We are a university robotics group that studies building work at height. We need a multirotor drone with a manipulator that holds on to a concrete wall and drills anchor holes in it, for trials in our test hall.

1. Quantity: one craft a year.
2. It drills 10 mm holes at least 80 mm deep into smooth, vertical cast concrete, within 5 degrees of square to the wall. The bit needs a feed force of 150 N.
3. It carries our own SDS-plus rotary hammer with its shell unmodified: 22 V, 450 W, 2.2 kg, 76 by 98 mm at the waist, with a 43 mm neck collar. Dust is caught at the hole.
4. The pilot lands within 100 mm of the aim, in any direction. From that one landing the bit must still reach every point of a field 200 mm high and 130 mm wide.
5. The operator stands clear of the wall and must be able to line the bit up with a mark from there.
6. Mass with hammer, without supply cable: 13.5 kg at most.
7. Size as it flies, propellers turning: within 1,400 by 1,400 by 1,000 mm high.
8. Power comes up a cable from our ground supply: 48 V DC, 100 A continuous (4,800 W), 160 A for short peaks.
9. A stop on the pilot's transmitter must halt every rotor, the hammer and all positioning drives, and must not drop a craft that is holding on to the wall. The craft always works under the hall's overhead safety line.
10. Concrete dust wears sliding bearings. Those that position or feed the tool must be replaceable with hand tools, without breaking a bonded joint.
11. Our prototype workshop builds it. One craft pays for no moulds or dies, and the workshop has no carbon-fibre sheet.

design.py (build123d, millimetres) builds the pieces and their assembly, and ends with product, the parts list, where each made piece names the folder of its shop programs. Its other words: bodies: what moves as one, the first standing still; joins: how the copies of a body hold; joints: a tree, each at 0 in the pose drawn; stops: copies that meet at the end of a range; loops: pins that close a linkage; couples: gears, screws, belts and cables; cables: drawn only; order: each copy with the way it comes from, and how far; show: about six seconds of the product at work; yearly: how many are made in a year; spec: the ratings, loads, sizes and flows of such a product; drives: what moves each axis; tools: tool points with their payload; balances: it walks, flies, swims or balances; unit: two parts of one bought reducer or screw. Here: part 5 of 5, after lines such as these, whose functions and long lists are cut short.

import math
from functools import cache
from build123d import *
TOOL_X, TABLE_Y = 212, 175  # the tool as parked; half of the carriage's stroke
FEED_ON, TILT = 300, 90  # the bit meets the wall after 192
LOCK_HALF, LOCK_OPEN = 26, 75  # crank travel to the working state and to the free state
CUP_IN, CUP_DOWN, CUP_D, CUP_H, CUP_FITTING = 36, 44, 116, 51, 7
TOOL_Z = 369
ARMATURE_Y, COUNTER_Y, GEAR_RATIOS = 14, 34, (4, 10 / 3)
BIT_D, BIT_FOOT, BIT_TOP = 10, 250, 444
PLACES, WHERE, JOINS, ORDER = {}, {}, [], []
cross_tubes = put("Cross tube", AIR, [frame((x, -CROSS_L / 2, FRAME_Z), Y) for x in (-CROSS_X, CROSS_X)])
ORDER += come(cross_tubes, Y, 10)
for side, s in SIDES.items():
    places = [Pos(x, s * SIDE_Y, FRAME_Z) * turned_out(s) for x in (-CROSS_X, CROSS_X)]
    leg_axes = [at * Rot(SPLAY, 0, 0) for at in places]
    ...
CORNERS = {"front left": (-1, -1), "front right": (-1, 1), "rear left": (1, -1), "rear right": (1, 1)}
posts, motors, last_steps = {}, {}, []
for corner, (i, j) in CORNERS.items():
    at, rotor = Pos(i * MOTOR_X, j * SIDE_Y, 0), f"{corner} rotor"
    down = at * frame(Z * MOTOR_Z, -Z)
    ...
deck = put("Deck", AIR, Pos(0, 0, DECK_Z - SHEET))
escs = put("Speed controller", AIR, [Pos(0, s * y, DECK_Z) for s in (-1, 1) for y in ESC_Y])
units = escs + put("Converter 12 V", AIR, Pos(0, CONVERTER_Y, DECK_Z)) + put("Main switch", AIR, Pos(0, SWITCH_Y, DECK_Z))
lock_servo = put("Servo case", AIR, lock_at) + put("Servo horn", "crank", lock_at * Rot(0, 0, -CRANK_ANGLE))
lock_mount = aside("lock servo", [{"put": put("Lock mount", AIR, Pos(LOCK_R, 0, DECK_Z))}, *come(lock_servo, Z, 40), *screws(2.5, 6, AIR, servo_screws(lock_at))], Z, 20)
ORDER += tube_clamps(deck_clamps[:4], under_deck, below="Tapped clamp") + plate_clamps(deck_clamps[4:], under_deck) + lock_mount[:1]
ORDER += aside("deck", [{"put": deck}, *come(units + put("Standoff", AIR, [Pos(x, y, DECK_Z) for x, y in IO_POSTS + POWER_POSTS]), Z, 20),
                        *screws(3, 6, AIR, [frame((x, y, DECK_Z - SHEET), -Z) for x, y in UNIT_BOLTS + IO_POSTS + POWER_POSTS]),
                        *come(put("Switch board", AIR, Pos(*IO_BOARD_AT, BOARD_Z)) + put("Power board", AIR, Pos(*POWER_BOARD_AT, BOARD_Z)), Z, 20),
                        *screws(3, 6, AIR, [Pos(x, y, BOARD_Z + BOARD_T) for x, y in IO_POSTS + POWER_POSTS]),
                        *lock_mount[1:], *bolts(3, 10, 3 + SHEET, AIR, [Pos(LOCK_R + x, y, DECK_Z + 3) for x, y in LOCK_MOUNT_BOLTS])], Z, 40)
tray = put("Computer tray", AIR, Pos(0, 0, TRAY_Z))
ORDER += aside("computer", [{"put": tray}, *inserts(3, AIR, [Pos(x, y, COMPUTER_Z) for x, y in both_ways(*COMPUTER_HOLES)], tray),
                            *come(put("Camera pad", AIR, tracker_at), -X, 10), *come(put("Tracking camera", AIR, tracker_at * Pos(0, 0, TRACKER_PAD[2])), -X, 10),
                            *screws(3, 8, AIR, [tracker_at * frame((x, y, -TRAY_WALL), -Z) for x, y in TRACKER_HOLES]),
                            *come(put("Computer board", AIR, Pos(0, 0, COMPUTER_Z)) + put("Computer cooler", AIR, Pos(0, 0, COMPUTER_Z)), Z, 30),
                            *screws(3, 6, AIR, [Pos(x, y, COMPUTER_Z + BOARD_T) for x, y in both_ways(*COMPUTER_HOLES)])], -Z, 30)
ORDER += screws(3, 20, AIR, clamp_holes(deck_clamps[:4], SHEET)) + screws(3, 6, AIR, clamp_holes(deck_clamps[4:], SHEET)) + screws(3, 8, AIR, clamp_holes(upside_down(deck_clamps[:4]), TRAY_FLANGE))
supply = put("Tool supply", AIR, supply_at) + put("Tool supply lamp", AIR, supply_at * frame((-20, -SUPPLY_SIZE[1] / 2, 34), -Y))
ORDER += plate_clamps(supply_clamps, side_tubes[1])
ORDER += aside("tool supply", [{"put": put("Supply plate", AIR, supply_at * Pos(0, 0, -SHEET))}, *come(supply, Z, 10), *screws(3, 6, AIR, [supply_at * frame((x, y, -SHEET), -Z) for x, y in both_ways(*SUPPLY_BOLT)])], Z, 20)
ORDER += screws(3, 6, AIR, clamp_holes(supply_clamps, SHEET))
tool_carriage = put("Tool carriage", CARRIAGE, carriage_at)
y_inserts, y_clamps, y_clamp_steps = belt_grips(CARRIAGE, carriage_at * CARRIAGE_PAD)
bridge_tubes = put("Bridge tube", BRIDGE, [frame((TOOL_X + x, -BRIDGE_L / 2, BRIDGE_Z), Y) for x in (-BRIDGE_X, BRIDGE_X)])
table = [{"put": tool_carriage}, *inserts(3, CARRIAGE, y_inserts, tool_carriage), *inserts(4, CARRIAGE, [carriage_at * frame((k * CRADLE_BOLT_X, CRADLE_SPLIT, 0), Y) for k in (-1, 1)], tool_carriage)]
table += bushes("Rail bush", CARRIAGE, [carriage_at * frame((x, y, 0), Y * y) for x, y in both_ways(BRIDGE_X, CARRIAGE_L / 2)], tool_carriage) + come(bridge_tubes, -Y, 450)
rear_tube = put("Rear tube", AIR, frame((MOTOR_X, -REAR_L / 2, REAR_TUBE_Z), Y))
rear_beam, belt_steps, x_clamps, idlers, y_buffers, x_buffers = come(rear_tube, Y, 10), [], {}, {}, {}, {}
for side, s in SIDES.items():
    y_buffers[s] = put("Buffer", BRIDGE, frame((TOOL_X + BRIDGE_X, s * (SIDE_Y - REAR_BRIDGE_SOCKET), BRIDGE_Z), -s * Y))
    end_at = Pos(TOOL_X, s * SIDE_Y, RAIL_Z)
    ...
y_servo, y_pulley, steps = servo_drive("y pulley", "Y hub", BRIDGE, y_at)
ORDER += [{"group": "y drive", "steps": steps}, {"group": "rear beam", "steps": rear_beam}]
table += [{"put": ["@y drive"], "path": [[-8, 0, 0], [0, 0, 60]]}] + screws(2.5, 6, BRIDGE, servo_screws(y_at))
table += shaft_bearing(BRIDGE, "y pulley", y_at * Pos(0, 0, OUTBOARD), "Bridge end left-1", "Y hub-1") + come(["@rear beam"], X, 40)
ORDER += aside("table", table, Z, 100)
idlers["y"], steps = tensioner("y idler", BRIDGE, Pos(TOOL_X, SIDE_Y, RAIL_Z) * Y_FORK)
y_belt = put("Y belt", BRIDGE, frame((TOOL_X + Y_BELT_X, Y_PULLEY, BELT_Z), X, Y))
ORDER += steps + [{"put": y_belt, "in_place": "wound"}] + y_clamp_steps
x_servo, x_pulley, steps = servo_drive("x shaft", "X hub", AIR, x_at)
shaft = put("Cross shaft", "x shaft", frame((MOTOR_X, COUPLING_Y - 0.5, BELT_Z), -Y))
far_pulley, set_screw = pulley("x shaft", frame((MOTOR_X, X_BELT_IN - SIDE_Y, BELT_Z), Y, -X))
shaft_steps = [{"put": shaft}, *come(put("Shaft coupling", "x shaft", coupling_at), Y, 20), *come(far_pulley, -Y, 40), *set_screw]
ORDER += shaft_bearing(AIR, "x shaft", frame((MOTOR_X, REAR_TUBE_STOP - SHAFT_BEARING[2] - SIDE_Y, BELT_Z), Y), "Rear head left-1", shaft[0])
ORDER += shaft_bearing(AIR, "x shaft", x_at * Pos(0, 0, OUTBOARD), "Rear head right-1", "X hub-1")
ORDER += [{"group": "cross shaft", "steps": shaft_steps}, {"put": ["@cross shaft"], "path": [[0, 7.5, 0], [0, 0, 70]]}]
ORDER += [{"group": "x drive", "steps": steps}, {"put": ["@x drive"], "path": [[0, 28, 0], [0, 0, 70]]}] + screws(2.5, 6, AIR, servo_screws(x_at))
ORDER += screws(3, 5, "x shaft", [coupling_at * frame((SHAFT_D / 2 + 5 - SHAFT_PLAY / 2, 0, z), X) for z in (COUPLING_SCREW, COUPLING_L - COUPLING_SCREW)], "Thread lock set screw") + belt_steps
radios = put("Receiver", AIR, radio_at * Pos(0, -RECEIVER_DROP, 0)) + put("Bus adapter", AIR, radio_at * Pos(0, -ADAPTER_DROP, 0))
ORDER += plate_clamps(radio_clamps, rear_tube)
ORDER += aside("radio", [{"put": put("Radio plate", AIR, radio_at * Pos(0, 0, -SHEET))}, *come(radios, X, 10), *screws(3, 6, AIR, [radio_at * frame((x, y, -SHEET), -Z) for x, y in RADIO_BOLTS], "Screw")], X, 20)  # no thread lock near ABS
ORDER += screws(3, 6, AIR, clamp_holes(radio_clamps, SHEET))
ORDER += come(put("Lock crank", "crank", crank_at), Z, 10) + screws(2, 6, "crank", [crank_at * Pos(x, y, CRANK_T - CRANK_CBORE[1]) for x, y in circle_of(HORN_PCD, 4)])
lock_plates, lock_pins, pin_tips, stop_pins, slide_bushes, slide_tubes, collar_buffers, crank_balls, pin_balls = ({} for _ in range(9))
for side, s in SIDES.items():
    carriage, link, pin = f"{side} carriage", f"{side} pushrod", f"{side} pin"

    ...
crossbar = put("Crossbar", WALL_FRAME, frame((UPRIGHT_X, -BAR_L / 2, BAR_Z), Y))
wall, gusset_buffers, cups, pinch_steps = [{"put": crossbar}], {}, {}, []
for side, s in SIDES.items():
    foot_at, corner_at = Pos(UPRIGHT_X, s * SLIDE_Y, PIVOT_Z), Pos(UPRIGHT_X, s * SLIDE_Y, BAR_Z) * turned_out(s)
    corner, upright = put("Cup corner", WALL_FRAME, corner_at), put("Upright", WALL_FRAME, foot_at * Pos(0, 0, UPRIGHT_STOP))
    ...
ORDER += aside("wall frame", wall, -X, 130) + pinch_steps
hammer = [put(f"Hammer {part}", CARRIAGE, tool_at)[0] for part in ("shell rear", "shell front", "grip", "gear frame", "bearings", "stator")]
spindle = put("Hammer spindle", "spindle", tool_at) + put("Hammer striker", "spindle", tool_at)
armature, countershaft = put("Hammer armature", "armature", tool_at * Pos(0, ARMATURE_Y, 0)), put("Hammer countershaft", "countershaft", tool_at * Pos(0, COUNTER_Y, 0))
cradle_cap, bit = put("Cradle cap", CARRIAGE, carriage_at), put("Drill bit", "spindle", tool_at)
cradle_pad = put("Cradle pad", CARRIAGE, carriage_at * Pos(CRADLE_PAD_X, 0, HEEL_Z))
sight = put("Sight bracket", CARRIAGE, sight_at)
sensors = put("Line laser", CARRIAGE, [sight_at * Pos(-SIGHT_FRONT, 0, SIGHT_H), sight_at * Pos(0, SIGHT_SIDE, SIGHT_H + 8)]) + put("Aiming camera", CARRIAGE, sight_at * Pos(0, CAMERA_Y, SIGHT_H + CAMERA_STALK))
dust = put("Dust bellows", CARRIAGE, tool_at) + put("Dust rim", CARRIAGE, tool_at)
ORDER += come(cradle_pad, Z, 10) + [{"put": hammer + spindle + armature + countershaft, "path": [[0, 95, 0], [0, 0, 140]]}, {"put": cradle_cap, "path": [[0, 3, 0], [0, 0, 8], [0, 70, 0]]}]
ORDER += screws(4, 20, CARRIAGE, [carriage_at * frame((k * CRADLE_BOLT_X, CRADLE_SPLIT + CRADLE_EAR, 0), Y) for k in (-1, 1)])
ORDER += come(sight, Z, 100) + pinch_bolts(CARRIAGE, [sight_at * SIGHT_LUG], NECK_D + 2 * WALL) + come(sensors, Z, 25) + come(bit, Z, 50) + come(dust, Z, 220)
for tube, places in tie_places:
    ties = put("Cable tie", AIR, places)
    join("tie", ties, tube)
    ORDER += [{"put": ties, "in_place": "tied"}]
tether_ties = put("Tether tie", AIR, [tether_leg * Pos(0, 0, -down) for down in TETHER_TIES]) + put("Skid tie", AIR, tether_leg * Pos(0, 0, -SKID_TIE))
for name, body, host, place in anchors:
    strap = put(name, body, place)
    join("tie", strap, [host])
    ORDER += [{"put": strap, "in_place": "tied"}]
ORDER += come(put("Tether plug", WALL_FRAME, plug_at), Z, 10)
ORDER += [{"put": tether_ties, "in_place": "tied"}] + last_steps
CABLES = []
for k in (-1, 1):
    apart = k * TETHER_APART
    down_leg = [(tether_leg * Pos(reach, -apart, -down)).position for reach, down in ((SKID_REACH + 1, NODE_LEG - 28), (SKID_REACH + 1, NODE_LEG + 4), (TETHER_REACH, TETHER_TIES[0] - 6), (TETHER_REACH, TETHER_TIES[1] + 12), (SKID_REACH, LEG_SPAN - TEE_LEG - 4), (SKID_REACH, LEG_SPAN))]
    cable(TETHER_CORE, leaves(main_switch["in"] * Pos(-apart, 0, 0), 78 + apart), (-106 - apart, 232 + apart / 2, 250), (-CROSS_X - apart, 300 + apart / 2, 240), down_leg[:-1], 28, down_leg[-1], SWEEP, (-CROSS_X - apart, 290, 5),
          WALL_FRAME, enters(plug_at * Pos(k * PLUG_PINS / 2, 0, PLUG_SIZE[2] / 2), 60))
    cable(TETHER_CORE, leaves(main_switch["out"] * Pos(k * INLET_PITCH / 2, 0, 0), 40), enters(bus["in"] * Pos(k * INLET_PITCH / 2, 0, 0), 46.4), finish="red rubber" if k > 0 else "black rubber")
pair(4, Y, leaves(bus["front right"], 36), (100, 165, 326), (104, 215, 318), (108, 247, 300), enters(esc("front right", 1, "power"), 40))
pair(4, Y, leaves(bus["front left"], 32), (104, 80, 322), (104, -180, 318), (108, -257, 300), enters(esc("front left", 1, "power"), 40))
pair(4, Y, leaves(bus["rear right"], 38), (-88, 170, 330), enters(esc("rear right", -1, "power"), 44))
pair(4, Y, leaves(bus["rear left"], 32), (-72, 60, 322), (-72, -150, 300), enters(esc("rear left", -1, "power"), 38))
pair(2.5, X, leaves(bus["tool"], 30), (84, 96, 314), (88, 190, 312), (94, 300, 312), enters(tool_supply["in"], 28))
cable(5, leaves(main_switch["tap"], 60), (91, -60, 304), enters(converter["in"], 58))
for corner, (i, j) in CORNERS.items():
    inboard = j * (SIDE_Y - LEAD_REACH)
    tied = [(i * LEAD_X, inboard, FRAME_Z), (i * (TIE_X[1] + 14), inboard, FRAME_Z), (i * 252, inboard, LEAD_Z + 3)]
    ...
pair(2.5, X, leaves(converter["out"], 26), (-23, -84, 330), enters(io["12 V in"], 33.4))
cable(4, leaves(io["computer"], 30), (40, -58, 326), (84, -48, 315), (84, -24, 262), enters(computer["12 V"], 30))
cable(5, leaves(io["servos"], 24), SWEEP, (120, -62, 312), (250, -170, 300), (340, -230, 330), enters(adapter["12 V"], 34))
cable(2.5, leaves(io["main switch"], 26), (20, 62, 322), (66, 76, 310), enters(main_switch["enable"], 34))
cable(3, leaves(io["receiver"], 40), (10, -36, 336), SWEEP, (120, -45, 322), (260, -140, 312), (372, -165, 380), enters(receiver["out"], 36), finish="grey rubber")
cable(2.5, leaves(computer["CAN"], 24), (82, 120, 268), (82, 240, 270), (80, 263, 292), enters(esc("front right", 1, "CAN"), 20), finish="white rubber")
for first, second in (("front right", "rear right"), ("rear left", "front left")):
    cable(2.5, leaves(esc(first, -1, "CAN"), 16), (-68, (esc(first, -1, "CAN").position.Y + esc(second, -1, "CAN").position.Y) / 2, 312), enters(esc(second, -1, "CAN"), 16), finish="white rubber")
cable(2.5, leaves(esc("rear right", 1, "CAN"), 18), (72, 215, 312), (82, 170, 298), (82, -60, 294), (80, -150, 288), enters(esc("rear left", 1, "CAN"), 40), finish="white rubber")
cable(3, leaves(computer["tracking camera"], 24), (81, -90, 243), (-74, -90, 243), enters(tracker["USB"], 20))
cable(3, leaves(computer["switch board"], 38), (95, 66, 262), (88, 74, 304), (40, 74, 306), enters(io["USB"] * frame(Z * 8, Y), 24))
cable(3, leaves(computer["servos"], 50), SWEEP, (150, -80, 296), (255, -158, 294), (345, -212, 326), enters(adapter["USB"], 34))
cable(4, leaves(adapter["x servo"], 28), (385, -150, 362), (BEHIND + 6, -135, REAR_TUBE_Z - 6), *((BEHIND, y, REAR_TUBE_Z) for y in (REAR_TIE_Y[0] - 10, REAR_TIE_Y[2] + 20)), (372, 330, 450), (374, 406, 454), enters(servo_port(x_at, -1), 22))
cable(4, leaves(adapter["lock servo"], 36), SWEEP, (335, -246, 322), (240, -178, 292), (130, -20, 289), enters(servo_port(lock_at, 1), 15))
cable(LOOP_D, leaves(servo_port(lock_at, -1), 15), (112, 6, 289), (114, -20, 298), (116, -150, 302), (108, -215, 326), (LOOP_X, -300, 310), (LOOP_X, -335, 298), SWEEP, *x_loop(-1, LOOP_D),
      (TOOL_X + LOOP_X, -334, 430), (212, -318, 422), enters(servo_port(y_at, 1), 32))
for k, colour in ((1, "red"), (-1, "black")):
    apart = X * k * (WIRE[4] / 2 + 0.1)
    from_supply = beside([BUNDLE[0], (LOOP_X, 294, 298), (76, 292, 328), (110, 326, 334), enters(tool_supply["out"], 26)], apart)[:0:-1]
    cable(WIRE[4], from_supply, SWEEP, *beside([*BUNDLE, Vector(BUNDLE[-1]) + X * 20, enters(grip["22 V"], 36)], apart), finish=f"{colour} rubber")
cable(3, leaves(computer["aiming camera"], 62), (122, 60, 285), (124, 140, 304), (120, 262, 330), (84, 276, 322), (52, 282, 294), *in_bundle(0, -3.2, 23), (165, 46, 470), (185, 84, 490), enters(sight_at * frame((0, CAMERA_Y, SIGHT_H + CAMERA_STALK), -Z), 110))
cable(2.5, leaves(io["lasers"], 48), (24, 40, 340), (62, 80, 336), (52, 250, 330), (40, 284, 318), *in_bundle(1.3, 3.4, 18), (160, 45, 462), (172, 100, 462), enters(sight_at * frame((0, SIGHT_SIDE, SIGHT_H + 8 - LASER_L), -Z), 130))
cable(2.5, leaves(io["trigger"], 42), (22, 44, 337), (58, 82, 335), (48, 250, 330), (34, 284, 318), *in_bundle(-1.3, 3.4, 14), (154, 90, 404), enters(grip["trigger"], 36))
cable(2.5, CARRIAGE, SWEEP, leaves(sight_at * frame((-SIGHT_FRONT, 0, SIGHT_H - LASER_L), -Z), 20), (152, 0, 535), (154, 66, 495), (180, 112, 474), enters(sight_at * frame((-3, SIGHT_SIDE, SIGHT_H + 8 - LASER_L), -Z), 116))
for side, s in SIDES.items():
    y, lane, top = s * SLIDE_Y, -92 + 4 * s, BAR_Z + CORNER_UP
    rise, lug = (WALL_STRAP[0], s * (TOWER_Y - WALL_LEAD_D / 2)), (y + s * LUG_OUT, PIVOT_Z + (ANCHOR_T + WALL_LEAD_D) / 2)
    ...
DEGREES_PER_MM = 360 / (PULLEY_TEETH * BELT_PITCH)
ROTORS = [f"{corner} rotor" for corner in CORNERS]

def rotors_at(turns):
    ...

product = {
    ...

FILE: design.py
    "stops": [
        {"joint": "feed", "at": FEED_ON, "between": slide_bushes[-1][:1] + gusset_buffers[-1]},
        {"joint": "feed", "at": 0, "between": slide_bushes[-1][1:] + collar_buffers[-1]},
        *({"joint": "tilt", "at": end, "between": stop_pins[-1] + lock_plates[-1]} for end in (0, TILT)),
        {"joint": "table x", "at": -2 * TOOL_X, "between": ["Rail bush-5", x_buffers[-1][0]]},
        {"joint": "table x", "at": 0, "between": ["Rail bush-6", x_buffers[-1][1]]},
        {"joint": "table y", "at": -TABLE_Y, "between": ["Rail bush-3", *y_buffers[-1]]},
        {"joint": "table y", "at": TABLE_Y, "between": ["Rail bush-4", *y_buffers[1]]},
    ],
    "couples": [
        {"follows": "x shaft", "drive": "table x", "ratio": -DEGREES_PER_MM, "between": x_pulley + x_clamps[1][:1], "belt": "X belt-2"},
        {"follows": "left idler", "drive": "x shaft", "between": idlers["left"][:1] + far_pulley, "belt": "X belt-1"},
        {"follows": "right idler", "drive": "x shaft", "between": idlers["right"][:1] + x_pulley, "belt": "X belt-2"},
        {"follows": "y pulley", "drive": "table y", "ratio": DEGREES_PER_MM, "between": y_pulley + y_clamps[:1], "belt": y_belt[0]},
        {"follows": "y idler", "drive": "y pulley", "between": idlers["y"][:1] + y_pulley, "belt": y_belt[0]},
        {"follows": "countershaft", "drive": "drill", "ratio": -GEAR_RATIOS[1], "between": countershaft + spindle[:1], "unit": True},
        {"follows": "armature", "drive": "countershaft", "ratio": -GEAR_RATIOS[0], "between": armature + countershaft, "unit": True},
    ],
    "drives": [
        *({"joint": name, "by": motors[corner], "rated": 1.2, "peak": 1.9, "speed": 42000} for name, corner in zip(ROTORS, CORNERS)),  # the propeller takes 1.2 N m at 5100 rpm (44 N of thrust), and 1.9 at 6500
        {"joint": "lock", "by": lock_servo, "rated": 0.8, "peak": 4.1, "speed": 276},  # peak is the servo's stall; locking takes 0.6, and its current limit is set just over that
        {"joint": "table x", "by": x_servo, "rated": 100, "peak": 170, "speed": 30},  # the servos' current limit spares the belts
        {"joint": "table y", "by": y_servo, "rated": 60, "peak": 85, "speed": 30},
        {"joint": "drill", "by": hammer[5:] + armature, "rated": 3, "peak": 8, "speed": 6540},
    ],
    "tools": [{"on": bit[0], "at": [TOOL_X, 0, TOOL_Z + BIT_TOP], "payload_kg": 0.2}],
    # Rails
    #   48 V 100 A, 160 A peak: ground supply, fused at 125 A, which also takes back the rotors' braking current -> tether, 16 mm2 -> main switch -> power board
    #     -> each speed controller (16 A rated, 32 A peak; 4 mm2, fuse 40 A) -> its motor (23 A and 37 A a phase; 2.5 mm2)
    #     -> tool supply (11 A, 30 A peak; 2.5 mm2, fuse 30 A); drilling with 150 N takes 75 A in all
    #   22 V 30 A, 60 A peak: tool supply -> hammer (20 A, 55 A peak; 4 mm2), by the x and y loops
    #   12 V 15 A: the main switch's unswitched tap (1 mm2, fuse 10 A) -> converter -> switch board (2.5 mm2)
    #     -> computer (3 A, fuse 5 A), servo bus (7 A, fuse 8 A, switched by Q8); each wall cable, the lasers and the main switch's lead have a resettable fuse
    #   5 V 0.5 A: the switch board's own regulator -> stop decoder and receiver; the computer's USB -> both cameras and the bus adapter
    # Drivers and inputs
    #   each rotor: its speed controller, by three wires along the side tube; sensorless, commanded on the computer's CAN chain
    #   x servo: bus adapter, lead along the rear tube; lock servo: bus adapter; y servo: chained from the lock servo, by the left x loop; encoders are inside them
    #   hammer: Q6 and relay K1, whose contact bridges its trigger's switch once the 22 V are there
    #   pumps and vent valves: Q1 to Q4; the pumps run unless the controller holds them off. Vacuum sensors: its inputs A6 and A7; the lock opens only when both read 50 kPa.
    #     All by one five-core cable a side to the wall socket, and three leads inside the upright
    #   line lasers: Q5, and aiming camera: USB, both by the x and y loops; tracking camera: USB; fan: the computer's own
    #   stop: the switch on the pilot's transmitter -> receiver -> decoder U2, which reads the channel's pulse width and keeps its state through a dropout.
    #     It holds Q7 (main switch) and Q8 (servo bus) on: a stop cuts all eight drives, while the pumps keep the craft on the wall
    "cables": CABLES,
    "order": ORDER,
    "show": [
        {"move": {"lock": LOCK_OPEN, **rotors_at(1)}, "seconds": 0.5},
        {"move": {"table x": -TOOL_X, **rotors_at(3)}, "seconds": 0.7},
        {"move": {"tilt": TILT, **rotors_at(6)}, "seconds": 1.4},
        {"move": {"lock": LOCK_HALF, "table x": -TOOL_X - 110, "table y": -120, **rotors_at(8)}, "seconds": 1},
        {"move": {"feed": 270, "drill": 1440, **rotors_at(12)}, "seconds": 1.4},
        {"move": {"feed": 0, "drill": 2160, **rotors_at(10)}, "seconds": 0.8},
        {"move": {"table x": -TOOL_X + 80, "table y": 120, **rotors_at(12)}, "seconds": 0.8},
    ],
    "spec": {
        "grams": 11300,
        "volts": 48, "watts": 4800,
        "flows": [{"of": "air", "bar": 0.6, "in": list((WHERE[f"Cup fitting-{k}"] * Pos(0, 0, CUP_FITTING)).position), "out": list((WHERE[f"Filter-{k}"] * Pos(0, 0, 34)).position), "bore": 2.5} for k in (1, 2)],  # from each cup to its pump's hose; the 0.6 bar are a vacuum
        "loads": [{"on": bit[0], "newtons": 150, "way": [0, 0, -1], "at": [TOOL_X, 0, TOOL_Z + BIT_TOP]}],  # the feed force
    },
}
